We make label printers in folded sheet metal and sell them from a catalogue to small packers and laboratories. Customers now ask for a bench unit that prints a label and applies it to the top of a product: a label print-and-apply applicator.

1. Volume: 100 a year.
2. Labels 100 x 100 mm on liner, in rolls 140 mm across on a 76 mm core. Direct thermal or ribbon, printed at 250 mm/s.
3. Products 20 to 200 mm tall, standing on the unit's own table, which must take M8 fixtures. 20 products a minute.
4. Application stroke 450 mm, with 100 N of push available. Light folding cartons must see no more than 50 N of steady force.
5. Label placed within 2 mm.
6. Adjustable by hand: at least 300 mm sideways and 240 mm in height. The head must not fall while someone resets it.
7. Labels and ribbon changed by one operator without tools.
8. Bolts to our standard bench: four M12 holes on a 170 mm square. At any setting no more than 1.1 m long and 1.55 m above the bench. Under 45 kg, so that two people can carry it.
9. 230 V mains through an IEC C14 inlet, 150 W at most. Plant air at 6 bar, at times 8, through G1/4.
10. A stop, ours or the line's, must cut motion and printing and let nothing drop. Restart only by a deliberate press.
11. Dry indoor packing rooms with paper and card dust.
12. Parts and assembly within 3,500 euros. Tooling for the whole product is limited to 4,000 euros, and one fitter builds each unit.

**Design reasoning**

**What the reach does to the stand**

The stand sets the scale of everything else. I expect printer, applicator and their plate to weigh about 23 kg, or 226 N. The bench pattern is a small square, so the head has to hang out over the product from one foot. A portal with two legs would be stiffer, but it would block the product's path and need a second bench pattern.

I take one upright tube and one horizontal tube, both in ground 304 so that clamps can slide on them. With the head fully out, its centre of mass is about 0.59 m from the column, which gives 133 N m. A 50 x 3 mm column has a section modulus of 4,900 mm³, so it sees 27 MPa. Stiffness decides: over the 590 mm up to the clamp the column leans 3.3 mrad, and the head sinks about 2 mm. A 40 x 3 mm column would double that.

The cross tube is 40 x 5 mm. A slot under it takes a 12 mm bronze key, which stops the head rolling when the clamp is slack. The slot also weakens the tube: at the clamp's edge, 127 N m gives about 41 MPa in bending alone.

For sideways setting I use a Tr16x4 screw inside the tube, turned by a 125 mm handwheel. The tube slides in two polymer rings 39 mm apart, so at full reach each carries 133 / 0.039 = 3.4 kN. With friction of 0.2 they ask the screw for about 1.4 kN, and the key, which keeps the head's weight from rolling the tube, adds an estimated 0.4 kN. That takes 1.8 kN x 7 mm x 0.25 = 3.2 N m, or about 50 N at the rim. It is heavy but possible. A motor here would spend money on a setting that changes with the product, not with each label.

Height changes less often, so it has only a pinch bolt, with a split collar clamped below. The collar is set first and catches the head.

**A pad that travels 450 mm**

Blowing the label across would save the whole mechanism, but a 20 mm product lies 368 mm below the waiting label, and a loose label won't land within 2 mm from there. An electric axis would need a drive, a brake and a force limit. A cylinder gets its force limit from a regulator, and the cost aim settles it.

At 6 bar a 12 mm bore gives 68 N, too little. A 16 mm bore gives 201 mm² x 0.6 MPa = 120 N, which leaves 100 N after seal friction. Its 6 mm rod, with about 490 mm exposed, buckles near 500 N, four times the push.

A bare piston rod can turn, so two 10 mm ground rods, 64 mm apart, guide the pad. Their polymer bushes span 106 mm in one milled block. With 0.06 mm of play, the pad can wander 0.03 + 555 x 0.06 / 106 = 0.34 mm at the bottom. A horseshoe plate ties the rods at the top and passes round the barrel. The price is height: that plate's top stands 804 mm above the base plate when the pad is home.

The carriage weighs about 1.6 kg, half of it in the rods. For cartons the down stroke has its own regulator at 1 bar: 20 N of air plus 16 N of weight. A pressure switch senses the landing and sends the pad home.

The pad's face is acetal with 49 suction holes. Five air jets lift the label on to it from the peel edge. The pad slides 2 mm either way on its dowels to set a 1 mm gap there.

**Labels in from the side**

Changing rolls without tools decides the printer's layout. One 6 mm aluminium wall carries the mechanism, and parts the labels from the belts and electrics behind it. Roll, spindles and printhead stand out from it toward the door. The platen needs a second bearing, so a small outer frame holds it. That frame lies under the labels and inside the liner's loop, and the web slides in over it.

Two springs of about 26 N press the head from 60 mm off its pivot. The print line is at 92 mm, so it gets 52 x 60 / 92 = 34 N. With friction of 0.3 on the 10 mm platen radius, that costs 0.1 N m. The liner and ribbon clutches add 0.15 and 0.06 N m, and the ribbon brake a little more: say 0.35 N m. A 0.9 N m stepper through a 2:1 belt offers up to 1.8 N m at standstill. At 250 mm/s it turns at about 480 rpm, and even half its torque is enough. The empty liner drum, with the wire clasp in it, winds at a mean radius of about 13 mm against the platen's 10, so it always pulls, and its clutch slips.

**Made a hundred at a time**

Nine nylon shapes, from the front covers to the roll guides, would need moulds far beyond the tooling limit. I have them sintered from powder, which also allows hooked tabs and hollow shells. Tray, door and side cover are folded steel, our own trade. The base plate and the walls are laser cut, then milled, drilled and tapped where other pieces fit. The two column clamps are sand cast in A356 from simple patterns, with 1.5 degrees of draft, then bored and slit. The table is sawn from slotted profile.

Cylinder, valves, printhead, platen, stepper, clutches, bearings and power supply are bought.

**Air, power and stopping**

Only the vacuum supply has to follow the pad. A 6 mm tube runs through a chain of 28 mm radius to an ejector on the carriage. The upper cylinder tube and the home switch's lead are tied to the fixed barrel.

The stop loop feeds the valves and the relay ahead of motor and printhead. A stop also vents the cylinder's valve, so a piloted check valve traps the air that holds the carriage up. The ejector's valve would vent with it and let a waiting label drop, so it takes its air from ahead of the dump valve and stands open without current. At 0.5 bar of suction the 49 holes of 1 mm then hold 38 mm² x 0.05 MPa = 1.9 N, against less than 0.05 N of label, for as long as the plant air lasts. Only the start button restarts the unit.

**Putting it together**

The fitter welds column to foot, then slides on table clamp, collar and cross clamp before the cap closes the top. The cross tube goes in with its screw. Control box and tamp unit are built on the base plate, the printer on its centre wall. The finished head is clamped to the tube last, and the pad gap, switch and pressures are set. In service, the door opens the label side and the far cover lifts off the electrics.

**Against the list**

- **Labels:** size, core, roll and ribbon met: the printhead covers 104 mm, the roll guides' 75.6 mm hubs enter the 76 mm core, and the 140 mm roll and both ribbon spindles have their places. The drive is sized for 250 mm/s; print quality at that speed is to be tested.
- **Products:** met. There is 248 mm under the base plate with the head 33 mm below its top setting, and the pad can reach the table. The table's slots take M8 nuts.
- **Rate:** to be tested. Printing takes 0.4 s, the drop to a 20 mm product about 0.5 s and the return an estimated 0.8 s, against 3 s allowed.
- **Stroke and push:** 450 mm met, though over its own table the pad lands after 421 mm at most; 100 N met by calculation. Steady carton force is 36 N, met; the landing blow is to be tested.
- **Placement:** to be tested. Guide play takes 0.34 mm of the 2 mm.
- **Adjustment:** 350 mm sideways and 273 mm in height, met, with a hexagon key for the pinch bolts. The table doesn't follow the head, so the whole pad is over it for only 100 mm of the 350. That stays open: the table arm has to become long enough to slide through its clamp and take the table along, without rolling while the clamp is slack; its sag and mass and the unit's greatest length then have to be worked out. The head can't fall past the collar if that is set first, but it can drop as far as the collar was lowered: missed. Before release it needs a lift that holds it at every height while the clamp is slack.
- **Tool-free loading:** met, with thumb screws, a head lever and a pull-out liner clasp.
- **Bench and size:** four 13 mm holes on 170 mm; 969 mm long at worst, from the wheel's handle to the table's edge with the head fully in; 1,377 mm tall at the top setting. Met.
- **Mass:** about 38 kg by estimate, which leaves less than 7 kg for the lift, the guarding and the longer table arm together; to be weighed with all three.
- **Supplies:** C14 and G1/4 met. Head, motor and valves add up to about 106 W before losses, so 150 W should hold; to be measured. The cylinder is rated for 10 bar.
- **Stop:** cutting motion and printing, and the restart, are met in the circuit; holding the pad is to be tested. A label waiting on the pad keeps its suction, 1.9 N against less than 0.05 N of weight: met by calculation.
- **Packing-room dust:** to be tested. The electrics' cover has open vents, which need filter mats; how warm the electrics then get has to be worked out.
- **Cost and tooling:** not costed. Parts and assembly hours have to be priced against the 3,500 euros, and the casting patterns and any other tooling against the 4,000.
- **One fitter:** not shown. The head of about 23 kg goes on to the tube in one piece, so the workshop needs a hoist or lifting table, still to be chosen.

I accept some weak spots. The full sideways range takes 88 turns of the wheel. Raising or lowering the head means bearing more than 23 kg by hand, a job for two people until the lift takes it over. The slot softens the cross tube in twist, and I estimate 85 MPa on its edge at full reach, still to be tested. With the mains off, the ejector goes on using air until the plant's supply is shut. With no product in place, the pad lands on the table. Nothing guards the pad's path, and with 120 N of air behind it the pad can crush a hand. That I don't accept: before release the unit needs guarding that keeps hands out of the carriage's whole path while it moves. The model still lacks the lift, this guarding, the longer table arm and the filter mats. What drives the lift and where it bears on the stand have to be worked out, and so does how products pass the guard at every setting of the head.

design.py (build123d, millimetres) builds the pieces and their assembly, and ends with product, the parts list, where each made piece names the folder of its shop programs. Its other words: bodies: what moves as one, the first standing still; joins: how the copies of a body hold; joints: a tree, each at 0 in the pose drawn; stops: copies that meet at the end of a range; loops: pins that close a linkage; couples: gears, screws, belts and cables; followers: pushed along until they touch; springs: their two ends; cables: drawn only; order: each copy with the way it comes from, and how far; show: about six seconds of the product at work; stands: false if it is held, hung or bolted down; mounted: what a wall, door or bench holds; yearly: how many are made in a year; spec: the ratings, loads, sizes and flows of such a product; drives: what moves each axis; tools: tool points with their payload; unit: two parts of one bought reducer or screw. Part 1 of 5:

FILE: design.py
"""Print-and-apply head: a label printer and a pneumatic tamp on one plate, on a tube stand."""

import functools
import math

from build123d import *


X, Y, Z = Vector(1, 0, 0), Vector(0, 1, 0), Vector(0, 0, 1)
CUT = Mode.SUBTRACT

# ---- Standard sizes
PITCH = {3: 0.5, 4: 0.7, 5: 0.8, 6: 1, 8: 1.25, 12: 1.5, 16: 1.5}
CLEAR = {3: 3.4, 4: 4.5, 5: 5.5, 6: 6.6, 8: 9}
SUNK = 2.24  # ISO 10642 head over its thread
LEAD_IN, BEARING_GRIP, END_FLOAT = 0.5, 0.01, 0.3
DOWEL, DOWEL_GRIP = 4, 6  # ISO 2338 4x12, half in each piece
BEARINGS = {"608": (8, 12.5, 22, 7), "688": (8, 10.6, 16, 5), "3000": (10, 16, 26, 12)}  # bore, inner ring, outside, width
CLINCH_HOLE, INSERT_HOLE, INSERT_LONG, INSERT_SUNK = 5.4, 5, 6, 0.3  # for M4

# ---- Stand, on the base plate's datum. Heights count from the top of the base plate.
# Column, table arm and cross tube are cut from centreless-ground tube, h9.
BASE_Z = 540
COLUMN_X, COLUMN_Y, COLUMN_D, COLUMN_WALL, COLUMN_TOP = -478, 90, 50, 3, 118
FOOT_SIDE, FOOT_T, FOOT_BOLTS, FOOT_HOLE, FOOT_R = 220, 10, 170, 13, 20
CAP_D, CAP_T, CAP_SPIGOT, CAP_SEAT, CAP_GRIP = 53, 8, 12, 45, 0.08
CAP_BORE, CAP_DRILL = 40, 16
TUBE_D, TUBE_WALL, TUBE_Z, TUBE_ENDS = 40, 5, 50, (-808, -272)
SLEEVE_WALL, SLEEVE_HIGH, SLEEVE_LONG, BORE_GAP, SLIDE_PLAY = 8, 70, 64, 5, 0.1
LUG_D, LUG_LONG, LUG_OUT, SLIT, PINCH_SEAT, PINCH_BORE, DRAFT, CAST_R = 28, 58, 15, 2, 17, 14, 1.5, 3
KEY_D, KEY_LONG, KEY_BOSS_D, KEY_BOSS, KEY_SCREW_Z = 8, 32, 20, 42, -36
SLIDE_KEY, SLIDE_BUSH, BUSH_GAP, LIP_BORE, LIP_W = (12, 40, 4), (44, 20), 5, 42.5, 2.5
BUSH_GROOVE, BUSH_END = SLIDE_BUSH[1] + END_FLOAT, SLEEVE_LONG / 2 - LIP_W
COLLAR_D, COLLAR_H, COLLAR_SEAT = 78, 19, 10
BOSS_D = COLUMN_D + 2 * SLEEVE_WALL + 1
TUBE_Y = COLUMN_Y - COLUMN_D / 2 - BORE_GAP - TUBE_D / 2
REACH = (-100, 250)
PLUG_COLLAR, PLUG_LONG, PLUG_PLAY, PLUG_SCREW, PLUG_SCREWS, PLUG_BORE, PLUG_SUNK = 3, 30, 0.3, 9, 3, 19, 0.5
SCREW_D, SCREW_LEAD, NUT_D, NUT_LONG, NUT_HOLE = 16, 4, 29, 40, 5.5  # Tr16x4
WHEEL_D, WHEEL_X, WHEEL_HUB = 125, -812, 28
JOURNAL_D, JOURNAL_END, JOURNAL_FLAT, WHEEL_PLAY = BEARINGS["3000"][0], 16, 4, 0.05
ARM_D, ARM_Z, ARM_ENDS = 50, -333, (-528, -60)
ARM_Y = COLUMN_Y - COLUMN_D / 2 - BORE_GAP - ARM_D / 2
SADDLE_W, SADDLE_H, SADDLE_T, SADDLE_GAP, SADDLE_BOLTS = 84, 34, 25, 1, 66
TABLE_X, TABLE_END, TABLE_W, TABLE_H, TABLE_WALL, TABLE_PITCH = -118, 114, 200, 40, 3.5, 50
TABLE_LONG = 360
SLOT_NECK, SLOT_LIP, SLOT_W, SLOT_DEEP, SIDE_SLOT_Z = 8.2, 4, 16, 13, 26  # for M8 T-nuts
TABLE_Z = ARM_Z + SADDLE_GAP + SADDLE_H
TABLE_STOPS = [(-TABLE_PITCH, -11), (-TABLE_PITCH, -28), (0, -14), (TABLE_PITCH, -14)]
CARTON = (106, 124, 72.8)

# ---- Base plate and stand adapter. Datum: the top of the plate under the printer's front right corner.
BASE_T, BASE_X, BASE_Y, BASE_R = 10, (-266, 2), (-9, 356), 10
EAR_X, EAR_Y = -334, 90
ADAPTER_X, ADAPTER_L, ADAPTER_W, ADAPTER_H, ADAPTER_EDGE = -300, 60, 84, 78, 10
ADAPTER_BOLTS = [(x, y) for x in (-18, 18) for y in (-30, 30)]
ADAPTER_PINCH = [(x, -30) for x in (-15, 15)]
ADAPTER_DOWELS = [(0, -34), (0, 34)]
ADAPTER_KEY_X = -15

# ---- Control box, on the base plate's datum
BOX_X, BOX_Y, BOX_H, BOX_WALL, BOX_SHEET = (BASE_X[0], -148), (-130, -45), 160, 10, 2
WALL_XS = (BOX_X[0] + BOX_WALL / 2, BOX_X[1] - BOX_WALL / 2)
WALL_BOLTS_Y, COVER_SCREWS_Z, LID_SCREWS_Y = (-118, -86), (20, 141), (-122, -60)
WALL_DOWELS_Y, BACK_SCREWS_Z = (-102, -70), (76, 143)
STRIP_X, STRIP_T, STRIP_TOP, STRIP_SCREWS_Z, STRIP_WINDOW = -172, 6, 240, (10, 85), (12, 50, 112)
STRIP_FOOT_Y = (-112, -94)
BUTTON_AT, BUTTON_HOLE = (-197, -106), 22.3  # IEC 60947-5-1
TUBE_HOLE = 9
VALVE_Y, VALVE_ZS, VALVE_SCREWS = -108, {"air": 28, "assist": 43, "tamp": 58, "vacuum": 73}, [(-96, 16), (-111.5, 84)]
MANIFOLD_Z, TAMP_REGULATOR_Y, CONTACT_SWITCH_Y, CONTACT_SWITCH_H = (11, 90), -121, -102, 18
AIR_PORT, EXHAUST_PORT, PORT_HOLE, PORT_HEXAGON = (-116, 48), (-98, 66), 19, 13  # G1/8, ISO 1179-1
SOCKET_Y, GLAND_Z, SOCKET_ZS = -72, 18, (39, 59)
REGULATOR_X, REGULATOR_Y, REGULATOR_Z, REGULATOR_SCREWS = -15, -40, 136, [(-75, 123), (-61, 123)]
REGULATOR_EAR = (3, 26, 12)
GROMMET_AT, GROMMET_HOLE = (-194, 58), 18
BOARD_T, BOARD_R, SPACER, BOARD_HOLE, BOARD_EDGE, BOARD_SPAN = 1.6, 2, 12, 3.2, 4, 100
CONTROL_BOARD, CONTROL_AT = (86, 70), (-204, 124)
CONTROL_PLUGS = {"link": (-36, 15), "sensor": (-36, -2.2), "line": (-36, -16), "air": (-29, -30), "tamp": (-20, -30), "vacuum": (-11, -30), "assist": (-2, -30), "contact": (7, -30), "start": (16, -30), "home": (25, -30)}

# ---- Tamp unit. Datum: the cylinder's axis, level with the top of the base plate.
TAMP_X, TAMP_Y, STROKE = -92, -69, 450
PAD_SIDE, PAD_Z, PAD_R, FACE_T, GASKET_T, MANIFOLD_T = 100, 130, 2, 4, 0.5, 6.6
GASKET_SQUEEZE = 0.1
PAD_PITCH, PAD_ROWS, PAD_HOLE, CHANNEL_W, CHANNEL_DEEP, PAD_ENTRY = 12, 7, 1, 5, 2.8, 1
PAD_PORT, GUIDE_HOLE_X = (-30, -36), -38
FACE_SCREWS = [(x, y) for x in (-44, 44) for y in (-44, 0, 44)]
PAD_SCREWS, PAD_DOWELS = [(x, y) for x in (-19, 19) for y in (-16, 14)], [(-34, 14), (34, 14)]
PAD_SET, DOWEL_SLOT = 2, DOWEL + 0.05
PLATE_T, PLATE_D, PLATE_BACK, NOTCH_W = 10, 90, 13, 40
LOWER_Z, UPPER_Z = PAD_Z + FACE_T + (GASKET_T - GASKET_SQUEEZE + MANIFOLD_T), 794
LOWER_HALF, LOWER_BACK, LOWER_FRONT, LOWER_CUT, PLATE_R, PAD_SCREW_BORE = 44, 22, -40, 31, 8, (8, 5.5)
ROD_D, ROD_X, SPIGOT_D, SPIGOT_LONG, SEAT_DEEP, SPIGOT_PLAY = 10, 32, 8, 3, 3.5, 0.04
ROD_SEAT, ROD_PLAY, ROD_EDGE = 3, 0.05, 0.3
ROD_LONG = UPPER_Z - LOWER_Z - PLATE_T + 2 * ROD_SEAT
POST_D, POST_H, POST_FLATS, POST_FLAT_H = 22, 35, 19, 8
BLOCK_W, BLOCK_T, BLOCK_Z, BLOCK_H, BLOCK_SLOT, BRIDGE_T, BLOCK_R = 88, 28, 236, 104, 30, 10, 5
BUSH_D, BUSH_LONG, BUSH_FLANGE = 12, 17, (18, 1)
BLOCK_SCREWS = [(x, z) for x in (-20.5, 20.5) for z in (266, 326)]
BLOCK_DOWELS = [(x, 296) for x in (-20.5, 20.5)]
CUSHION_D, CUSHION_T = 16, 4
BARREL_D, BARREL_CAP, BARREL_LONG, NOSE_D, NOSE_LONG, PISTON_ROD = 17.3, 20, 56 + STROKE, 16, 17, 6  # ISO 6432, 16 bore
NOSE_PLAY, NOSE_NUT = 0.2, (22, 6)
BARREL_Z = BLOCK_Z + BRIDGE_T
PORT_ZS, SWITCH_Z, TIE_ZS = (BARREL_Z + 9, BARREL_Z + BARREL_LONG - 7), 708, (349, 509, 630)
BRACKET_LEG, BRACKET_END, BRACKET_CHAMFER, BRACKET_BOLTS_X, BRACKET_DOWELS_X, CLIP_AT = -195, TAMP_X + 30, 17, (-244, -207, -170), (-226, -188), (-166, 330)
TUBE_WINDOW = (14, 84, 290)
MAST_AT, MAST_SECTION, MAST_TOP, MAST_SCREWS, MAST_TIE_Z = (1, -28), (12, 20), 462, 11, 206
EJECTOR_D, EJECTOR_Y, EJECTOR_Z, EJECTOR_LONG, EJECTOR_SCREW = 15, -6, 231, 62, 226
LINK_PITCH, LINK_H, LINK_W, LINK_CHEEK, CHAIN_R, LINKS = 20, 15, 22, 1.7, 28, 17
CHAIN_ENDS_Z, CHAIN_SCREWS = (189, 390), (12, 21)
CHAIN_X, CHAIN_Y = STRIP_X + STRIP_T / 2 + LINK_H / 2, TAMP_Y + MAST_AT[1]

# ---- Printer, on the base plate's datum
PRINTER_W, PRINTER_TOP, SKIRT_Z, FRONT_SEAM, REAR_SEAM, SEAM = 263, 306, 9, 18, 415, 0.4
SKIN_T, SKIN_R, SHELL_T, HINGE_X = 1.2, 2.5, 3, -158
FEET, FEET_D, FEET_H, FEET_SEAT = [(x, y) for x in (-244, -16) for y in (34, 300)], 20, 5, 1.5
FLOOR_SCREW = (-132, 101)  # through a fifth foot, its tip standing out of the tray
TRAY_T, TRAY_R, TRAY_X, TRAY_Y, TRAY_SIDE, TRAY_LIP, TRAY_SILL = 1.5, 1.5, (-PRINTER_W + SKIN_T, -3.2), (4, 409), 28, 26, 15
SILL_X, LIP_X, SIDE_SCREWS_Y, REAR_SCREWS_X, CLINCH_Z = (-164, -28), (-250, -14), (110, 245, 380), (-230, -40), 18
FLOOR_Z = FEET_H + TRAY_T
WALL_X, WALL_T, WALL_FRONT, WALL_REAR, WALL_TOP = -172, 6, 6, 412, PRINTER_TOP - SKIN_T
WALL_FACE, WALL_MID = WALL_X + WALL_T, WALL_X + WALL_T / 2
WALL_FOOT_Y, WALL_REAR_Z = (30, 120, 210, 300, 390), (50, 160, 280)
NOSE_Y, NOSE_Z, NOSE_STEP, FRAME_X, FRAME_T, FRAME_R = -22, (74, 126), (-8.3, 128.7), -32, 6, 5
FRAME_CORNERS = [(10, NOSE_STEP[1]), (60, 122), (68, 74), (28, 53), (12, 58), (2, 90), (-9, 109), (NOSE_Y, 115, 2)]
WEB_X, WEB_T, PEEL_Z, PEEL_T, PEEL_Y, PEEL_EAR, PEEL_SCREW_Y = (-144, -40), 0.3, 129, 3, (-18, -8.5), 12, -15
PLATEN, PLATEN_D = (0, 119), 20
FRAME_RODS = {"liner": (22, 64), "upper": (50, 112), "lower": (58, 80)}
TIE_RODS = {**FRAME_RODS, "ribbon": (124, 145), "web": (156, 135.4)}
TIE_D, TIE_SEAT, TIE_PLAY = 12, 1.5, 0.05
EDGE_GUIDE, WEB_PLAY = (28, 9), 0.5
ASSIST, ASSIST_D, ASSIST_BORE, ASSIST_THREAD, JET_D, JETS, JET_PITCH, JET_ANGLE = (-9, 92), 8, 4, 8, 1, 5, 18, 40
ASSIST_PROUD, ASSIST_END, HOLDER_SECTION, HOLDER_LONG, HOLDER_SCREWS = 0.2, -36, (16, 30), 14, 20
HEAD_X, HEAD_Y, HEAD_Z, HEAD_T, HEAD_WEDGE = (-150, -34), (-4, 38), 129.4, 12, 4.6
HEAD_PINS, HEAD_PIN_D, HEAD_PIN_HOLE = [(-140, 10), (-44, 10)], 3, 3.2
CARRIER_T, CARRIER_Y, CARRIER_TOP, CARRIER_PLAY, CARRIER_WINDOW = 2, (2, 106), 173, 0.3, (12, 14)
LIFT_GAP, KEY_HOLE = 2, 3.5
SPRINGS_X, SPRING_Y, SPRING_D, SPRING_WIRE, SPRING_FREE, SPRING_COILS = (-122, -62), 32, 10, 1.1, 48, 9
BRIDGE_Z, BRIDGE_D, BRIDGE_SCREWS, SPRING_SEAT, SPRING_SEAT_D = 186, 20, 10, 4, SPRING_D + 0.5
CARRIER_Z = HEAD_Z + HEAD_T
SPRING_FITTED = BRIDGE_Z - BRIDGE_D / 2 + SPRING_SEAT - CARRIER_Z - CARRIER_T
PIVOT, PIVOT_D, PIVOT_END, PIVOT_CLIP, PIVOT_WASHER, PIVOT_PLAY, HEAD_SWING = (92, 160), 16, -21.5, (12, 1.3), (30, 17, 3), 0.05, 30
CHEEK_T, CHEEK_HUB, CHEEK_FRONT, TAIL_ANGLE, TAIL_LONG, TAIL_W = 6, 28, 4, 105, 35, 12
PIN_D, PIN_LONG, SHUT_STOP_Y, OVERTRAVEL, OPEN_STOP_R = 5, 14, 14, 0.5, 26
POST_PIN_D, POST_NECK, POST_LENGTHS, WALL_POST, CHEEK_POST = 4, 4.5, (16, 25), (170, 194), (64, 152)
PULL_SPRINGS = {"Opening spring": (9, 1, 31, 45), "Latch spring": (6, 0.6, 40, 34)}  # outside, wire, coils, free length
LIFT, LIFT_D, LIFT_FLAT, LIFT_ENDS, LIFT_CLIP = (15, 160), 10, 3.5, (-165.5, -14), (8, 1)
LEVER_ANGLE, LEVER_LONG, LEVER_HUB, LEVER_T, LEVER_ARM, LEVER_PIN, LEVER_SWING = 40, 72, 24, 12, 7, 17, 15
HOOK_ANGLE, HOOK_R, HOOK_T, HOOK_BACK, HOOK_TOE, HOOK_RAMP, HOOK_PEG = -74, 48, 6, 11, 6, 11, (20, -5)
HOOK_PLAY, GROOVE_PLAY = 0.1, 0.6
SENSORS, SENSOR_SCREWS = {"Gap sensor": (63, 125), "Head switch": (38, 139.5), "Ribbon sensor": (153, 176)}, 8
SENSOR_W, SENSOR_REACH, FORK_Z, FORK_SLOT, SWITCH_BODY = 14, -114, (121, 133), (127.5, 130.6), (6.5, 20, 10)
PLUNGER_D, PLUNGER_FOOT, PLUNGER_TRAVEL = 2.4, (3.2, 1), (-0.5, 1)
MOTOR_SIDE, MOTOR_PILOT, MOTOR_SCREWS, MOTOR_LONG, MOTOR_SHAFT = 57, 38.1, 47.14, 56, (6.35, 21)  # NEMA 23
BELT_LENGTHS = {"Platen belt": 280, "Rewinder belt": 976}  # stock GT2 lengths
MOTOR_SLOPE, MOTOR_SET, IDLER_Y, IDLER_SET = -12, (-4, 2), 230, (-6, 22)
MOTOR_TEETH, WHEEL_TEETH = 20, 40
SPINDLES = {"take-up": (58, 260), "supply": (135, 250), "rewinder": (367, 91)}
HOUSING_D, HOUSING_LONG, HOUSING_FLANGE, HOUSING_LIP, HOUSING_PCD, HOUSING_SEAT, SHAFT_HOLE = 30, 18, (48, 5), 1.5, 39, 3, 16
SPACER_RING = HOUSING_LONG - HOUSING_LIP + HOUSING_SEAT - 2 * BEARINGS["608"][3]
SHAFT_D, SHAFT_X, SHAFT_FLAT, SHAFT_CLIP = 8, (-201, -30), (1, 22), (6, 0.7)
DRUM_D, DRUM_NOSE, DRUM_GROOVES, DRUM_SCREW = 25, (12, 2.5), 6, 6
DRUM_RIBS, RIB_W, RIB_HIGH, RIB_RAMP = 3, 1.5, 0.5, 12
LINER_FLANGE, CLASP_WIRE, CLASP_SPAN, CLASP_GRIP, CLASP_LOOP, CLASP_BEND, CLASP_START = (80, 2.5), 3, 26, 0.2, 18, 6, 8
BRAKE_CASE, BRAKE_FLANGE, BRAKE_PCD, BRAKE_HUB, BRAKE_SCREW_Z = (30, 14), (44, 3), 36, (16, 21), 17.5
PULLEY_X, BELT_XS, BELT_W, BELT_T, PULLEY_D = -174, (-185.5, -194.5), 6, 1.4, {20: 12.2, 40: 25}  # GT2
PULLEY_COVER_X, PULLEY_COVER, PULLEY_COVER_T = (-205, -174.5), [(-12, 100), (-19, 108), (-19, 132), (-3, 164)], 2.5
ROLL, ROLL_D, CORE_D, HANGER_D, HANGER_END, HANGER_SPIGOT = (340, 203), 140, 76.2, 28, -12, (16, 2.5)
GUIDE_HUB, GUIDE_BLADE, GUIDE_BOSS, GUIDE_RIB, GUIDE_RIB_PITCH = 45, (38, 84, 6), (42, 16), (3, 58, 4), 14
GUIDE_CONE, BLADE_TURN, THUMB_HEAD, THUMB_LONG = 5, 120, (16, 3.5), 12
WINDOW = [(102, 258), (370, 258), (370, 52), (303, 52), (90, 212), (84, 240)]
PANE_T, PANE_LAP = 2, 8
GRIP = [(98, SKIRT_Z), (116, 31), (134, 37), (299, 23), (312, SKIRT_Z)]
GRIP_HOLLOW = [(108, SKIRT_Z), (121, 24), (135, 29), (295, 15), (301, SKIRT_Z)]
GRIP_PROUD, GRIP_STUDS = 1.5, [(150, 45), (270, 37)]
POCKET_Y, POCKET_Z, POCKET_DEEP, POCKET_WALL = (116, 206), (11.5, 37), 14, 2
TAB_T, TAB_LONG, TAB_LIFT, DOOR_STUDS_X, DOOR_STUDS_Z, TAB_Z = 2.5, 16, 8, (-120, -40), (110, 260), 90
HINGES_Y, HINGE_LONG, HINGE_LEAF, HINGE_RISE, KNUCKLE_D, HINGE_SCREWS, DOOR_OPEN = (100, 325), 50, (17, 1.5), 0.4, 5, 32, 160
# Front mouldings in level cuts: height, y of the face, and the width and the back edge of the corner's facet
FRONT_ROWS = [(SKIRT_Z, 0, 7, 7), (24, -2, 11, 7), (44, -2, 7, 6), (147, -3, 7, 5), (156, -5, 8, 5), (170, -9, 24, 5), (276, -2, 5, 5), (PRINTER_TOP, 1, 4, 5)]
MOUTH_X, MOUTH_Z = -24, 147
BULGE = [(430, PRINTER_TOP), (434, 268), (447, 212), (444, 155), (432, 98)]
BULGE_Z, FANFOLD_SLOT = 84, (-148, -24, 212, 229)
DISPLAY_AT, DISPLAY_GLASS, DISPLAY_SCREWS, DISPLAY_Y = (-216, 236), (52, 72), (54, 86), 5
USB_AT, USB_HOLE, USB_SCREWS, PANEL_LUGS = (-184, 42), (8, 26), 38, [(16, 86), (16, 225)]
LUG_T, LUG_H, TAPPING_PILOT = 9, 14, (1.7, 5.5)
MODULE_HOLE, TOP_SCREWS_Y, HINGE_SCREW_HOLE = 2.5, (40, 212, 390), 6.5
VENTS, VENT_PITCH, VENT, VENT_ROWS = 12, 12, (4, 40), [(170, 70), (300, 250)]  # clear of the mains terminals
STOP_AT = (70, 190)
INLET_AT, INLET_HOLE, INLET_SCREWS = (-232, 75), (28, 48), 38  # IEC 60320 C14
EARTH_AT, COVER_EARTH_AT = (-195, 40), (345, 120)
TRAY_EARTHS = {"inlet": (-215, 345), "supply": (-212, 300), "rear": (-190, 362), "cover": (-236, 330)}  # one lead to a stud
EARTH_D, EARTH_LONG, EARTH_RING, EARTH_NUT = 4, 10, (8, 4.3, 0.8), (7, 3.2)
PORT_AT, PORT_CUT, PORT_SCREWS = (-232, 170), (12, 27), 33.3  # DA-15
HOST_AT, HOST_CUT, HOST_SCREWS = (-232, 235), (13, 12), 28  # USB-B
SUPPLY_BOX, SUPPLY_AT, SUPPLY_SCREWS = (30, 159, 97), (-235, 190), 117
MAIN_BOARD, MAIN_AT = (150, 100), (310, 240)
MAIN_PLUGS = {"power": (-56, -42), "head": (-24, -42), "motor": (30, -42), "gap": (55, -42), "head switch": (66, -20), "ribbon": (66, -2), "stop": (66, 18), "panel": (48, 42), "front usb": (18, 42), "rear usb": (-24, 42), "port": (-52, 42)}
PLUG_H = 7


# ---- Features
def across(axis, at):
    """The sketch plane square to x, y or z at that coordinate; its axes are the other two, in order."""
    return {"x": Plane.YZ.offset(at), "y": Plane.XZ.offset(-at), "z": Plane.XY.offset(at)}[axis]


def outline(points, radius=0):
    """A polygon; a third number, or radius, rounds that corner."""
    with BuildSketch() as sketch:
        corners = [p[:2] for p in points]
        turning = sum(a[0] * b[1] - a[1] * b[0] for a, b in zip(corners, corners[1:] + corners[:1]))
        Polygon(*(corners if turning > 0 else corners[::-1]), align=None)
        for p in points:
            if r := p[2] if len(p) > 2 else radius:
                fillet(sketch.vertices().sort_by_distance((p[0], p[1], 0))[0], r)
    return sketch.sketch


def rectangle(w, h, at=(0, 0), radius=0):
    return outline([(at[0] + i * w / 2, at[1] + j * h / 2) for i, j in ((-1, -1), (1, -1), (1, 1), (-1, 1))], radius)


def disc(d, at=(0, 0)):
    return Pos(*at) * Face(Wire.make_circle(d / 2))


def slot(w, long, at=(0, 0), angle=0):
    with BuildSketch() as sketch:
        with Locations(at):
            SlotOverall(long, w, rotation=angle)
    return sketch.sketch


def prism(sketch, axis, start, end, mode=Mode.ADD):
    """Extrudes a sketch along x, y or z."""
    extrude((across(axis, start) * sketch).faces(), amount=abs(end - start), dir={"x": X, "y": Y, "z": Z}[axis] * math.copysign(1, end - start), mode=mode)


def block(xs, ys, zs, mode=Mode.ADD):
    with Locations((sum(xs) / 2, sum(ys) / 2, sum(zs) / 2)):
        Box(abs(xs[1] - xs[0]), abs(ys[1] - ys[0]), abs(zs[1] - zs[0]), mode=mode)


def seat(point, way):
    """A place at that point whose z points that way."""
    return Plane(origin=point, z_dir=way).location


def turned(profile, points=((0, 0, 0),), way=Z, mode=Mode.ADD):
    """Revolves (diameter, height) pairs about an axis through each point."""
    half = Face(Wire.make_polygon([(d / 2, 0, h) for d, h in profile]))
    body = Solid.revolve(half, 360, Axis.Z)
    add([seat(p, way) * body for p in points], mode=mode)


def rod(d, long, points=((0, 0, 0),), way=Z, mode=Mode.ADD):
    turned([(0, 0), (d, 0), (d, long), (0, long)], points, way, mode)


def ring(d, bore, long, points=((0, 0, 0),), way=Z):
    turned([(bore, 0), (d, 0), (d, long), (bore, long)], points, way)


def drill(points, way, d, deep, sink=0, point=False):
    """Holes from these points; sink is the diameter of a 90 degree countersink or lead-in."""
    mouth = [(sink, 0), (d, (sink - d) / 2)] if sink else [(d, 0)]
    turned([(0, 0), *mouth, (d, deep), (0, deep + 0.3 * d * point)], points, way, CUT)


def tap(points, way, size, deep):
    """Blind tapped holes: the tap drill goes three pitches past the thread."""
    core, end = round(size - PITCH[size], 1), deep + 3 * PITCH[size]
    turned([(0, 0), (size, 0), (size, deep), (core, deep), (core, end), (0, end + 0.3 * core)], points, way, CUT)


def countersink(points, way, size, deep):
    drill(points, way, CLEAR[size], deep, sink=round(SUNK * size, 2))


def dowel_holes(points, way, deep=DOWEL_GRIP + 1.5):
    drill(points, way, DOWEL, deep, sink=DOWEL + 2 * LEAD_IN, point=True)


def set_screw_hole(d, z):
    """From y into a hub of that diameter, for a heat-set insert."""
    drill([(0, d / 2, z)], -Y, INSERT_HOLE, INSERT_SUNK + INSERT_LONG)
    drill([(0, d / 2, z)], -Y, CLEAR[4], d / 2)


def folded(points, t, radius):
    """The section of a sheet whose outside follows these points, turning left at right angles."""
    ways = [(Vector(b) - Vector(a)).normalized() for a, b in zip(points, points[1:])]
    left = [Z.cross(w) * t for w in ways]
    inner = [Vector(p) + shift for p, shift in zip(points, [left[0], *(a + b for a, b in zip(left, left[1:])), left[-1]])]
    bent = range(1, len(points) - 1)
    return outline([(*p, (radius + t) * (k in bent)) for k, p in enumerate(points)] + [(p.X, p.Y, radius * (k in bent)) for k, p in enumerate(inner)][::-1])


def pair(centre, apart):
    return (centre - apart / 2, centre + apart / 2)


def around(centre, d, count, start=0):
    return [(centre[0] + d / 2 * math.cos(a), centre[1] + d / 2 * math.sin(a)) for a in (math.radians(start + 360 * k / count) for k in range(count))]


def on_x(x, points):
    return [(x, *p) for p in points]


def on_y(y, points):
    return [(p[0], y, p[1]) for p in points]


def on_z(z, points):
    return [(*p, z) for p in points]


def board_holes(size, at=(0, 0)):
    return [(u, v) for u in (*pair(at[0], size[0] - 2 * BOARD_EDGE), *at[:size[0] > BOARD_SPAN]) for v in pair(at[1], size[1] - 2 * BOARD_EDGE)]


def tangent(a, ra, b, rb):
    """Where a band leaves wheel a and meets wheel b; a radius is positive if the wheel lies to the band's left."""
    a, b = Vector(a), Vector(b)
    way = (b - a).normalized().rotate(Axis.Z, -math.degrees(math.asin((rb - ra) / (b - a).length)))
    left = Z.cross(way)
    return a - left * ra, b - left * rb


def halve(low, high, short):
    """The value between low and high from which short no longer holds."""
    for _ in range(26):
        middle = (low + high) / 2
        low, high = (middle, high) if short(middle) else (low, middle)
    return low


def polar(centre, r, angle):
    return around(centre, 2 * r, 1, angle)[0]


# ---- Stand
def make_foot_plate():
    with BuildPart() as plate:
        prism(rectangle(FOOT_SIDE, FOOT_SIDE, radius=FOOT_R), "z", 0, FOOT_T)
        drill([(0, 0, 0)], Z, COLUMN_D + 0.4, FOOT_T)
        drill([(x, y, 0) for x in pair(0, FOOT_BOLTS) for y in pair(0, FOOT_BOLTS)], Z, FOOT_HOLE, FOOT_T)
    return plate.part


COLUMN_LONG, ARM_LONG, CAP_DEEP = BASE_Z + COLUMN_TOP, ARM_ENDS[1] - ARM_ENDS[0], CAP_SPIGOT + 1


def make_column():
    with BuildPart() as column:
        ring(COLUMN_D, COLUMN_D - 2 * COLUMN_WALL, COLUMN_LONG)
        drill([(0, 0, COLUMN_LONG)], -Z, CAP_SEAT, CAP_DEEP, sink=CAP_SEAT + 2 * LEAD_IN)
    return column.part


def make_table_arm():
    with BuildPart() as arm:
        ring(ARM_D, ARM_D - 2 * COLUMN_WALL, ARM_LONG)
        for end, way in ((0, Z), (ARM_LONG, -Z)):
            drill([(0, 0, end)], way, CAP_SEAT, CAP_DEEP, sink=CAP_SEAT + 2 * LEAD_IN)
    return arm.part


CAP_FIT = CAP_SEAT + CAP_GRIP
CAP_INSIDE = [(0, 0.3 * CAP_DRILL), (CAP_DRILL, 0), (CAP_BORE, 0), (CAP_BORE, -CAP_SPIGOT)]
CAP_OUTSIDE = [(CAP_FIT - 2, -CAP_SPIGOT), (CAP_FIT, 1 - CAP_SPIGOT), (CAP_FIT, 0), (CAP_D, 0), (CAP_D, CAP_T - 2), (CAP_D - 4, CAP_T), (0, CAP_T)]


def make_tube_cap():
    """Its spigot is hollow, so that it shares the strain of the press fit with the tube."""
    with BuildPart() as cap:
        turned(CAP_INSIDE + CAP_OUTSIDE)
    return cap.part


def clamp_axes(bore):
    """y of a cross clamp's arm, of the arm's pinch bolt and of the column's pinch bolt."""
    arm = -COLUMN_D / 2 - BORE_GAP - bore / 2
    return arm, arm - bore / 2 - LUG_OUT, COLUMN_D / 2 + LUG_OUT


@functools.cache
def clamp_casting(bore, keyed):
    """A cross clamp as it leaves the sand, without its cores: parted at z = 0."""
    arm, arm_bolt, column_bolt = clamp_axes(bore)
    lean = math.tan(math.radians(DRAFT))

    def upright(d, high, y):
        turned([(0, 0), (d, 0), (d - high * lean, high / 2), (0, high / 2)], [(0, y, 0)])

    def lying(d, long, y):
        with BuildPart(mode=Mode.PRIVATE) as barrel:
            rod(d, long + 2, [(-long / 2 - 1, y, 0)], X)
            prism(outline([(long / 2, 0), (long / 2 - d * lean, d), (d * lean - long / 2, d), (-long / 2, 0)]), "y", y - d, y + d, Mode.INTERSECT)
        return barrel.part

    sleeve, lug = lying(bore + 2 * SLEEVE_WALL, SLEEVE_LONG, arm), lying(LUG_D, LUG_LONG, column_bolt)
    with BuildPart() as casting:
        upright(BOSS_D, SLEEVE_HIGH, 0)
        add([sleeve, lug])
        upright(LUG_D + 1, LUG_LONG, arm_bolt)
        fillet(casting.edges().filter_by(GeomType.BSPLINE), CAST_R)
        mirror(about=Plane.XY)
        if keyed:
            turned([(0, 0), (KEY_BOSS_D + 2 * KEY_BOSS * lean, 0), (KEY_BOSS_D, KEY_BOSS), (0, KEY_BOSS)], [(0, arm, 0)], -Z)
            fillet(casting.edges(Select.LAST).filter_by(GeomType.BSPLINE), CAST_R)
    return casting.part


def cross_clamp(bore, keyed):
    """The keyed one has two grooves for the split bushes in which its tube slides."""
    arm, arm_bolt, column_bolt = clamp_axes(bore)
    with BuildPart() as clamp:
        add(clamp_casting(bore, keyed))
        drill([(0, 0, SLEEVE_HIGH / 2)], -Z, COLUMN_D + SLIDE_PLAY, SLEEVE_HIGH, sink=COLUMN_D + SLIDE_PLAY + 2 * LEAD_IN)
        drill([(SLEEVE_LONG / 2, arm, 0)], -X, LIP_BORE if keyed else bore + SLIDE_PLAY, SLEEVE_LONG)
        if keyed:
            for side in (-1, 1):
                rod(SLIDE_BUSH[0], BUSH_GROOVE, [(side * BUSH_END, arm, 0)], X * -side, CUT)
        for mouth, way in (((0, arm_bolt, LUG_LONG / 2), -Z), ((LUG_LONG / 2, column_bolt, 0), -X)):
            drill([mouth], way, PINCH_BORE, LUG_LONG / 2 - PINCH_SEAT)
            drill([mouth], way, CLEAR[8], LUG_LONG / 2)
            drill([mouth], way, 8, LUG_LONG)
        block(pair(0, 2 * SLEEVE_LONG), (arm, arm_bolt - LUG_D), pair(0, SLIT), CUT)
        block(pair(0, SLIT), (0, column_bolt + LUG_D), pair(0, 2 * SLEEVE_HIGH), CUT)
        if keyed:
            drill([(0, arm, -KEY_BOSS)], Z, KEY_D, KEY_BOSS)
            drill([(KEY_BOSS_D, arm, KEY_SCREW_Z)], -X, 5, KEY_BOSS_D)
    return clamp.part


def make_cross_clamp():
    return cross_clamp(TUBE_D, True)


def make_table_clamp():
    return cross_clamp(ARM_D, False)


TUBE_LONG = TUBE_ENDS[1] - TUBE_ENDS[0]
KEY_OVER = (SLIDE_KEY[1] - SLIDE_KEY[0]) / 2
KEY_SLOT = (COLUMN_X - REACH[1] - TUBE_ENDS[0] - KEY_OVER, COLUMN_X - REACH[0] - TUBE_ENDS[0] + KEY_OVER)
PLUG_SCREWS_X = (PLUG_SCREW, TUBE_LONG - PLUG_SCREW)
PLUG_WAYS = [Vector(0, *way) for way in around((0, 0), 2, PLUG_SCREWS)]


def make_cross_tube():
    """Along x from its handwheel end; the slot underneath runs on the slide key."""
    with BuildPart() as tube:
        ring(TUBE_D, TUBE_D - 2 * TUBE_WALL, TUBE_LONG, way=X)
        wide = SLIDE_KEY[0] + SLIDE_PLAY
        prism(slot(wide, KEY_SLOT[1] - KEY_SLOT[0] + wide, (sum(KEY_SLOT) / 2, 0)), "z", -TUBE_D, 0, CUT)
        drill([(ADAPTER_X + ADAPTER_KEY_X - TUBE_ENDS[0], 0, TUBE_D / 2)], -Z, 6 + SLIDE_PLAY, TUBE_D / 2)
        for out in PLUG_WAYS:
            drill([X * x + out * (TUBE_D / 2) for x in PLUG_SCREWS_X], -out, CLEAR[4], TUBE_WALL + 1, sink=4 * SUNK + 2 * PLUG_SUNK)
    return tube.part


def make_slide_key():
    """Sits on the key pin; its flanks carry the head's weight about the tube."""
    wide, long, high = SLIDE_KEY
    with BuildPart() as key:
        prism(slot(wide, long), "z", 0, high)
        drill([(0, 0, 0)], Z, KEY_D, high, sink=KEY_D + 2 * LEAD_IN)
    return key.part


PLUG_D, PLUG_SEAT = TUBE_D - 2 * TUBE_WALL - PLUG_PLAY, PLUG_LONG - BEARINGS["3000"][3]
PLUG_OUTSIDE = [(TUBE_D - 2, -PLUG_COLLAR), (TUBE_D, 1 - PLUG_COLLAR), (TUBE_D, 0), (PLUG_D, 0), (PLUG_D, PLUG_LONG - LEAD_IN), (PLUG_D - 2 * LEAD_IN, PLUG_LONG)]
PLUG_FIT = BEARINGS["3000"][2] - BEARING_GRIP
PLUG_INSIDE = [(PLUG_FIT + 2 * LEAD_IN, PLUG_LONG), (PLUG_FIT, PLUG_LONG - LEAD_IN), (PLUG_FIT, PLUG_SEAT), (PLUG_BORE, PLUG_SEAT), (PLUG_BORE, -PLUG_COLLAR)]


def make_end_plug():
    with BuildPart() as plug:
        turned(PLUG_OUTSIDE + PLUG_INSIDE)
        for way in map(Vector, around((0, 0), 2, PLUG_SCREWS)):
            drill([way * (PLUG_D / 2) + Z * PLUG_SCREW], -way, 4, PLUG_D / 2 - PLUG_BORE / 4)
    return plug.part


def make_saddle():
    """Half a pipe clamp; the arm's axis is x."""
    with BuildPart() as saddle:
        top, half = SADDLE_GAP + SADDLE_H, SADDLE_W / 2
        prism(outline([(-half, SADDLE_GAP, 1), (half, SADDLE_GAP, 1), (half, top, 2), (-half, top, 2)]), "x", *pair(0, SADDLE_T))
        drill([(-SADDLE_T / 2, 0, 0)], X, ARM_D, SADDLE_T)
        drill([(0, y, top) for y in pair(0, SADDLE_BOLTS)], -Z, CLEAR[8], SADDLE_H)
    return saddle.part


def table_section():
    with BuildSketch() as section:
        add(rectangle(TABLE_W, TABLE_H, (0, TABLE_H / 2)))
        neck, room = SLOT_NECK / 2, SLOT_W / 2
        tee = outline([(-neck, 1), (neck, 1), (neck, -SLOT_LIP), (room, -SLOT_LIP), (room, -SLOT_DEEP), (-room, -SLOT_DEEP), (-room, -SLOT_LIP), (-neck, -SLOT_LIP)])
        ribs = (-TABLE_PITCH, 0, TABLE_PITCH)
        slots = [Pos(x, TABLE_H) for x in ribs] + [Pos(x, 0) * Rot(Z=180) for x in pair(0, TABLE_PITCH)] + [Pos(s * TABLE_W / 2, SIDE_SLOT_Z) * Rot(Z=-90 * s) for s in (-1, 1)]
        add([p * tee for p in slots], mode=CUT)
    with BuildSketch() as voids:
        add(rectangle(TABLE_W - 2 * TABLE_WALL, TABLE_H - 2 * TABLE_WALL, (0, TABLE_H / 2)))
        add([p * rectangle(SLOT_W + 2 * TABLE_WALL, 2 * (SLOT_DEEP + TABLE_WALL)) for p in slots], mode=CUT)
        add([rectangle(TABLE_WALL, TABLE_H, (x, TABLE_H / 2)) for x in ribs], mode=CUT)
        fillet(voids.vertices(), 1)
    return section.sketch.cut(*voids.faces())


def make_table():
    """From its far end toward -y."""
    section = table_section()
    with BuildPart() as table:
        prism(section, "y", 0, -TABLE_LONG)
    return table.part


def make_stand_adapter():
    with BuildPart() as adapter:
        half = ADAPTER_W / 2
        prism(outline([(-half, 0), (half, 0), (half, ADAPTER_H, ADAPTER_EDGE), (-half, ADAPTER_H, 2)]), "x", *pair(0, ADAPTER_L))
        drill([(-ADAPTER_L / 2, 0, TUBE_Z)], X, TUBE_D + SLIDE_PLAY, ADAPTER_L, sink=TUBE_D + SLIDE_PLAY + 2 * LEAD_IN)
        drill(on_z(ADAPTER_H, ADAPTER_PINCH), -Z, PINCH_BORE, ADAPTER_H - TUBE_Z - PINCH_SEAT)
        drill(on_z(ADAPTER_H, ADAPTER_PINCH), -Z, CLEAR[8], ADAPTER_H - TUBE_Z)
        tap(on_z(TUBE_Z, ADAPTER_PINCH), -Z, 8, 15)
        drill([(ADAPTER_KEY_X, 0, ADAPTER_H)], -Z, 6, ADAPTER_H - TUBE_Z)
        block(pair(0, ADAPTER_L), (-half, 0), pair(TUBE_Z, SLIT), CUT)
        tap(on_z(0, ADAPTER_BOLTS), Z, 8, 17)
        dowel_holes(on_z(0, ADAPTER_DOWELS), Z)
    return adapter.part


# ---- Base plate and control box
BRACKET_Y = (TAMP_Y + BLOCK_T / 2, BOX_Y[1])
BRACKET_MID = sum(BRACKET_Y) / 2
BASE_BOLTS = {
    8: [(ADAPTER_X + x, TUBE_Y + y) for x, y in ADAPTER_BOLTS],
    5: [(x, BRACKET_MID) for x in BRACKET_BOLTS_X],
    4: [(x, y) for x in WALL_XS for y in WALL_BOLTS_Y],
    3: [(STRIP_X, y) for y in STRIP_FOOT_Y],
}
BASE_DOWELS = [(ADAPTER_X + x, TUBE_Y + y) for x, y in ADAPTER_DOWELS] + [(x, BRACKET_MID) for x in BRACKET_DOWELS_X] + [(x, y) for x in WALL_XS for y in WALL_DOWELS_Y]
LID_SCREWS = [(x, y) for x in WALL_XS for y in LID_SCREWS_Y]
COVER_SCREWS = [(x, z) for x in WALL_XS for z in COVER_SCREWS_Z] + [(STRIP_X, z) for z in STRIP_SCREWS_Z]
BACK_SCREWS = [(x, z) for x in WALL_XS for z in BACK_SCREWS_Z]


def make_base_plate():
    with BuildPart() as plate:
        (left, right), (front, rear), tongue = BASE_X, BASE_Y, BOX_Y[0] - BOX_SHEET
        prism(outline([(right, front), (right, rear), (left, rear), (left, EAR_Y), (EAR_X, EAR_Y), (EAR_X, front), (left, front), (left, tongue, 2), (BOX_X[1], tongue, 2), (BOX_X[1], front)], BASE_R), "z", -BASE_T, 0)
        drill(on_z(0, [*FEET, FLOOR_SCREW]), -Z, FEET_D, FEET_SEAT)
        countersink([(*FLOOR_SCREW, -BASE_T)], Z, 4, BASE_T)
        drill(on_z(0, FEET), -Z, 5, BASE_T)
        for size, points in BASE_BOLTS.items():
            countersink(on_z(-BASE_T, points), Z, size, BASE_T)
        drill(on_z(0, BASE_DOWELS), -Z, DOWEL, BASE_T, sink=DOWEL + 2 * LEAD_IN)
    return plate.part


def box_wall():
    """A side of the box about its middle plane, with the holes in its edges."""
    block(pair(0, BOX_WALL), (BOX_Y[0], BRACKET_Y[0]), (0, BOX_H))
    tap([(0, BRACKET_Y[0], z) for z in BACK_SCREWS_Z], -Y, 4, 12)
    tap([(0, y, 0) for y in WALL_BOLTS_Y], Z, 4, 12)
    dowel_holes([(0, y, 0) for y in WALL_DOWELS_Y], Z)
    tap([(0, BOX_Y[0], z) for z in COVER_SCREWS_Z], Y, 4, 9.5)
    tap([(0, y, BOX_H) for y in LID_SCREWS_Y], -Z, 3, 7)


def make_inner_wall():
    with BuildPart() as wall:
        box_wall()
    return wall.part


def make_outer_wall():
    with BuildPart() as wall:
        box_wall()
        face = -BOX_WALL / 2
        drill(on_x(face, [AIR_PORT, EXHAUST_PORT]), X, PORT_HOLE, BOX_WALL)
        drill([(face, SOCKET_Y, z) for z in (GLAND_Z, *SOCKET_ZS)], X, 12, BOX_WALL)
        drill(on_x(face, VALVE_SCREWS + REGULATOR_SCREWS), X, 4, BOX_WALL)
    return wall.part


def make_tamp_bracket():
    """The box's back, which rises to carry the guide block; both walls are screwed to it as its gussets."""
    with BuildPart() as bracket:
        (left, right), top = BOX_X, BLOCK_Z + BLOCK_H
        prism(outline([(left, 0), (right, 0), (right, BLOCK_Z, 8), (BRACKET_END, BLOCK_Z, 2), (BRACKET_END, top, 2), (BRACKET_LEG + BRACKET_CHAMFER, top, 4), (BRACKET_LEG, top - BRACKET_CHAMFER, 4), (BRACKET_LEG, BOX_H), (left, BOX_H)]), "y", *BRACKET_Y)
        front, back = BRACKET_Y
        prism(slot(*TUBE_WINDOW[:2], (TAMP_X, TUBE_WINDOW[2]), 90), "y", front, back, CUT)
        drill(on_y(front, [GROMMET_AT]), Y, GROMMET_HOLE, BOX_WALL)
        countersink([(TAMP_X + x, back, z) for x, z in BLOCK_SCREWS], -Y, 5, BOX_WALL)
        drill([(TAMP_X + x, front, z) for x, z in BLOCK_DOWELS], Y, DOWEL, BOX_WALL, sink=DOWEL + 2 * LEAD_IN)
        drill(on_y(front, board_holes(CONTROL_BOARD, CONTROL_AT)), Y, 3, BOX_WALL)
        drill(on_y(front, [CLIP_AT]), Y, 5, BOX_WALL)
        drill(on_y(front, BACK_SCREWS), Y, CLEAR[4], BOX_WALL)
        tap(on_z(0, BASE_BOLTS[5]), Z, 5, 12)
        dowel_holes([(x, BRACKET_MID, 0) for x in BRACKET_DOWELS_X], Z)
    return bracket.part


def make_box_cover():
    with BuildPart() as cover:
        prism(rectangle(BOX_X[1] - BOX_X[0], BOX_H + BOX_SHEET - SEAM, (sum(BOX_X) / 2, (BOX_H + BOX_SHEET + SEAM) / 2), 1), "y", BOX_Y[0] - BOX_SHEET, BOX_Y[0])
        drill(on_y(BOX_Y[0], COVER_SCREWS[:4]), -Y, CLEAR[4], BOX_SHEET)
        drill(on_y(BOX_Y[0], COVER_SCREWS[4:]), -Y, CLEAR[3], BOX_SHEET)
    return cover.part


def make_box_lid():
    with BuildPart() as lid:
        prism(rectangle(BOX_X[1] - BOX_X[0], BOX_Y[1] - BOX_Y[0], (sum(BOX_X) / 2, sum(BOX_Y) / 2), 1), "z", BOX_H, BOX_H + BOX_SHEET)
        through = (BOX_H, BOX_H + BOX_SHEET)
        block((BRACKET_LEG - SEAM, BOX_X[1]), (BRACKET_Y[0] - SEAM, BOX_Y[1]), through, CUT)
        block(pair(STRIP_X, STRIP_T + SEAM), pair(CHAIN_Y, LINK_W + SEAM), through, CUT)
        drill(on_z(BOX_H, [BUTTON_AT]), Z, BUTTON_HOLE, BOX_SHEET)
        drill(on_z(BOX_H, [(CHAIN_X, CHAIN_Y)]), Z, TUBE_HOLE, BOX_SHEET)
        drill(on_z(BOX_H, LID_SCREWS), Z, CLEAR[3], BOX_SHEET)
    return lid.part


def make_chain_strip():
    """Stands behind the cover and backs the chain's fixed leg."""
    with BuildPart() as strip:
        front, (near, far), shoulder = BOX_Y[0], pair(CHAIN_Y, LINK_W), BOX_H - 20
        prism(outline([(front, 0), (far, 0), (far, STRIP_TOP, 3), (near, STRIP_TOP, 3), (near, shoulder, 3), (front, shoulder, 3)]), "x", *pair(0, STRIP_T))
        prism(slot(*STRIP_WINDOW[:2], (CHAIN_Y - 2, STRIP_WINDOW[2]), 90), "x", *pair(0, STRIP_T), CUT)
        tap([(0, front, z) for z in STRIP_SCREWS_Z], Y, 3, 7)
        tap([(0, y, 0) for y in STRIP_FOOT_Y], Z, 3, 7)
        drill([(-STRIP_T / 2, CHAIN_Y, CHAIN_ENDS_Z[0] - down) for down in CHAIN_SCREWS], X, 3, STRIP_T)
    return strip.part


def bare_board(size):
    with BuildPart() as board:
        prism(rectangle(*size, radius=BOARD_R), "z", 0, BOARD_T)
        drill(on_z(0, board_holes(size)), Z, BOARD_HOLE, BOARD_T)
    return board.part


def make_control_board():
    return bare_board(CONTROL_BOARD)


def make_main_board():
    return bare_board(MAIN_BOARD)


# ---- Tamp unit
RODS = [(-ROD_X, 0), (ROD_X, 0)]
MAST_HOLES = [(MAST_AT[0], y) for y in pair(MAST_AT[1], MAST_SCREWS)]
PAD_LINES = [PAD_PITCH * (k - PAD_ROWS // 2) for k in range(PAD_ROWS)]
PAD_SLOTS = [(PAD_SCREWS, *PAD_SCREW_BORE), (PAD_SCREWS, CLEAR[4], PLATE_T), (PAD_DOWELS, DOWEL_SLOT, PLATE_T)]


def make_guide_block():
    """From its underside up; the cylinder stands in the slot, on the bridge."""
    with BuildPart() as guide:
        half, gap = BLOCK_W / 2, BLOCK_SLOT / 2
        prism(outline([(-half, 0), (half, 0), (half, BLOCK_H), (gap, BLOCK_H), (gap, BRIDGE_T, BLOCK_R), (-gap, BRIDGE_T, BLOCK_R), (-gap, BLOCK_H), (-half, BLOCK_H)]), "y", *pair(0, BLOCK_T))
        drill(on_z(0, RODS), Z, BUSH_D, BLOCK_H, sink=BUSH_D + 2 * LEAD_IN)
        drill(on_z(BLOCK_H, RODS), -Z, BUSH_D, BUSH_LONG, sink=BUSH_D + 2 * LEAD_IN)
        drill([(0, 0, 0)], Z, NOSE_D + NOSE_PLAY, BRIDGE_T)
        tap([(x, BLOCK_T / 2, z - BLOCK_Z) for x, z in BLOCK_SCREWS], -Y, 5, 12)
        dowel_holes([(x, BLOCK_T / 2, z - BLOCK_Z) for x, z in BLOCK_DOWELS], -Y)
    return guide.part


def screwed_seats(points, face, way, d, deep):
    """Flat-floored seats in one face of a plate, with their screws countersunk in the other."""
    drill(on_z(face, points), way, d, deep, sink=d + 2 * LEAD_IN)
    countersink(on_z(PLATE_T - face, points), -way, 5, PLATE_T)

def make_upper_plate():
    """A horseshoe that passes the barrel, its switch and its tube."""
    with BuildPart() as plate:
        with BuildSketch() as sketch:
            Circle(PLATE_D / 2)
            add(rectangle(PLATE_D, PLATE_D, (0, PLATE_BACK + PLATE_D / 2)), mode=CUT)
            add(slot(NOTCH_W, PLATE_D + NOTCH_W, (0, PLATE_D / 2), 90), mode=CUT)
            fillet(sketch.vertices().group_by(Axis.Y)[-1], 2)
        extrude(amount=PLATE_T)
        screwed_seats(RODS, 0, Z, ROD_D + ROD_PLAY, ROD_SEAT)
    return plate.part


def make_lower_plate():
    """The pad slides on its dowels in the slots, to set its gap to the peel edge."""
    with BuildPart() as plate:
        half, nose = LOWER_HALF, LOWER_HALF - LOWER_CUT
        prism(outline([(-half, LOWER_BACK, 3), (-half, LOWER_FRONT + LOWER_CUT), (-nose, LOWER_FRONT), (nose, LOWER_FRONT), (half, LOWER_FRONT + LOWER_CUT), (half, LOWER_BACK, 3)], PLATE_R), "z", 0, PLATE_T)
        screwed_seats(RODS, PLATE_T, -Z, ROD_D + ROD_PLAY, ROD_SEAT)
        screwed_seats([(0, 0)], PLATE_T, -Z, SPIGOT_D, SEAT_DEEP)
        countersink(on_z(0, MAST_HOLES), Z, 4, PLATE_T)
        for points, wide, deep in PAD_SLOTS:
            for at in points:
                prism(slot(wide, wide + 2 * PAD_SET, at, 90), "z", PLATE_T, PLATE_T - deep, CUT)
    return plate.part


def spigot_end(d):
    """From the tip of a spigot to the shoulder at height 0."""
    fit = SPIGOT_D - SPIGOT_PLAY
    return [(fit - 0.6, -SPIGOT_LONG), (fit, 0.3 - SPIGOT_LONG), (fit, 0), (d - 0.6, 0), (d, 0.3)]


def make_guide_rod():
    """Its end faces stand on the floors of the seats in the two plates."""
    with BuildPart() as guide:
        turned(chamfered(ROD_D, ROD_LONG, ROD_EDGE))
        tap([(0, 0, 0)], Z, 5, 11)
        tap([(0, 0, ROD_LONG)], -Z, 5, 11)
    return guide.part


POST_PROFILE = [(0, -SPIGOT_LONG), *spigot_end(POST_D), (POST_D, POST_H - LEAD_IN), (POST_D - 2 * LEAD_IN, POST_H), (0, POST_H)]


def make_coupling_post():
    with BuildPart() as post:
        turned(POST_PROFILE)
        tap([(0, 0, -SPIGOT_LONG)], Z, 5, 11)
        tap([(0, 0, POST_H)], -Z, 6, 14)
        for side in (-1, 1):
            block((side * POST_FLATS / 2, side * POST_D), pair(0, POST_D), (POST_H - POST_FLAT_H, POST_H), CUT)
    return post.part


MAST_LONG = MAST_TOP - LOWER_Z - PLATE_T


def make_chain_mast():
    with BuildPart() as mast:
        prism(rectangle(*MAST_SECTION), "z", 0, MAST_LONG)
        tap([(0, y, 0) for y in pair(0, MAST_SCREWS)], Z, 4, 12)
        drill([(-MAST_SECTION[0] / 2, 0, CHAIN_ENDS_Z[1] - down - LOWER_Z - PLATE_T) for down in CHAIN_SCREWS], X, 3, MAST_SECTION[0])
        tap([(-MAST_SECTION[0] / 2, EJECTOR_Y, EJECTOR_SCREW - LOWER_Z - PLATE_T)], X, 3, 7)
    return mast.part


def make_pad_manifold():
    with BuildPart() as manifold:
        prism(rectangle(PAD_SIDE, PAD_SIDE, radius=PAD_R), "z", 0, MANIFOLD_T)
        for size, points in ((3, FACE_SCREWS), (4, PAD_SCREWS), (5, [PAD_PORT])):
            drill(on_z(0, points), Z, size, MANIFOLD_T)
        drill(on_z(MANIFOLD_T, PAD_DOWELS), -Z, DOWEL, MANIFOLD_T, sink=DOWEL + 2 * LEAD_IN)
        tap([(GUIDE_HOLE_X, -PAD_SIDE / 2, MANIFOLD_T / 2)], Y, 3, 5)
    return manifold.part


def make_pad_gasket():
    with BuildPart() as gasket:
        prism(rectangle(PAD_SIDE - 1, PAD_SIDE - 1, radius=PAD_R), "z", 0, GASKET_T)
        drill(on_z(0, FACE_SCREWS), Z, CLEAR[3], GASKET_T)
        drill(on_z(0, [PAD_PORT]), Z, 5, GASKET_T)
    return gasket.part


def make_pad_face():
    """Channels in its back join the rows of suction holes to the port."""
    with BuildPart() as face:
        prism(rectangle(PAD_SIDE, PAD_SIDE, radius=PAD_R), "z", 0, FACE_T)
        chamfer(face.faces().sort_by(Axis.Z)[0].edges(), PAD_ENTRY)
        long = PAD_LINES[-1] - PAD_LINES[0] + CHANNEL_W
        with BuildSketch(Plane.XY.offset(FACE_T)):
            add([slot(CHANNEL_W, long, (0, y)) for y in PAD_LINES] + [slot(CHANNEL_W, long, (PAD_PORT[0], 0), 90)])
        extrude(amount=-CHANNEL_DEEP, mode=CUT)
        drill([(x, y, 0) for x in PAD_LINES for y in PAD_LINES], Z, PAD_HOLE, FACE_T)
        countersink(on_z(0, FACE_SCREWS), Z, 3, FACE_T)
    return face.part


def make_cushion():
    with BuildPart() as cushion:
        ring(CUSHION_D, ROD_D - 0.3, CUSHION_T)
    return cushion.part


# ---- Printer: case
DOOR_STUDS_Y = (FRONT_SEAM + TAB_LONG / 2, REAR_SEAM - TAB_LONG / 2)
TOP_STUDS = [(x, y) for x in DOOR_STUDS_X for y in DOOR_STUDS_Y]
SIDE_STUDS = [(y, z) for y in DOOR_STUDS_Y for z in DOOR_STUDS_Z]
HINGE_HOLES_Y = [y for middle in HINGES_Y for y in pair(middle, HINGE_SCREWS)]
LEAF_STUDS, LEAF_Z = [(2 * HINGE_X - WALL_MID, y) for y in HINGE_HOLES_Y], WALL_TOP - HINGE_LEAF[1]
SUPPLY_HOLES = [(SUPPLY_AT[0], y) for y in pair(SUPPLY_AT[1], SUPPLY_SCREWS)]
REAR_HOLES = {"inlet": [(x, INLET_AT[1]) for x in pair(INLET_AT[0], INLET_SCREWS)], "port": [(PORT_AT[0], z) for z in pair(PORT_AT[1], PORT_SCREWS)], "host": [(x, HOST_AT[1]) for x in pair(HOST_AT[0], HOST_SCREWS)]}
DISPLAY_HOLES = [(x, z) for x in pair(DISPLAY_AT[0], DISPLAY_SCREWS[0]) for z in pair(DISPLAY_AT[1], DISPLAY_SCREWS[1])]
USB_HOLES = [(USB_AT[0], z) for z in pair(USB_AT[1], USB_SCREWS)]
FOOT_PROFILE = [(CLEAR[5], 0), (FEET_D - 1.1, 0), (FEET_D - 0.1, LEAD_IN), (FEET_D - 0.1, FEET_SEAT + FEET_H), (CLEAR[5], FEET_SEAT + FEET_H)]


def make_printer_foot():
    with BuildPart() as foot:
        turned(FOOT_PROFILE)
    return foot.part


def make_tray():
    with BuildPart() as tray:
        (left, right), (front, rear), bend = TRAY_X, TRAY_Y, TRAY_T + TRAY_R
        prism(folded([(left, TRAY_SIDE), (left, FEET_H), (right, FEET_H), (right, TRAY_SIDE)], TRAY_T, TRAY_R), "y", FRONT_SEAM + 2, rear)
        block((left + 10, right - 10), (front, FRONT_SEAM + 2), (FEET_H, FLOOR_Z))
        prism(folded([(front - bend - 1, TRAY_SILL), (front - bend - 1, FEET_H), (front, FEET_H)], TRAY_T, TRAY_R), "x", *SILL_X)
        prism(folded([(rear - 1, FEET_H), (rear + bend, FEET_H), (rear + bend, TRAY_LIP)], TRAY_T, TRAY_R), "x", *LIP_X)
        drill(on_z(FEET_H, FEET), Z, CLEAR[5], TRAY_T)
        drill([(*FLOOR_SCREW, FEET_H)], Z, CLINCH_HOLE, TRAY_T)
        block((right - TRAY_T, right), (POCKET_Y[0] - 2 * POCKET_WALL, POCKET_Y[1] + 2 * POCKET_WALL), (POCKET_Z[0] - 0.5, TRAY_SIDE), CUT)
        drill(on_z(FEET_H, TRAY_EARTHS.values()), Z, EARTH_D, TRAY_T)
        drill(on_z(FEET_H, [(WALL_MID, y) for y in WALL_FOOT_Y] + SUPPLY_HOLES), Z, CLEAR[3], TRAY_T)
        drill([(left, y, CLINCH_Z) for y in SIDE_SCREWS_Y], X, CLINCH_HOLE, TRAY_T)
        drill([(x, WALL_REAR, CLINCH_Z) for x in REAR_SCREWS_X], -Y, CLINCH_HOLE, TRAY_T)
    return tray.part
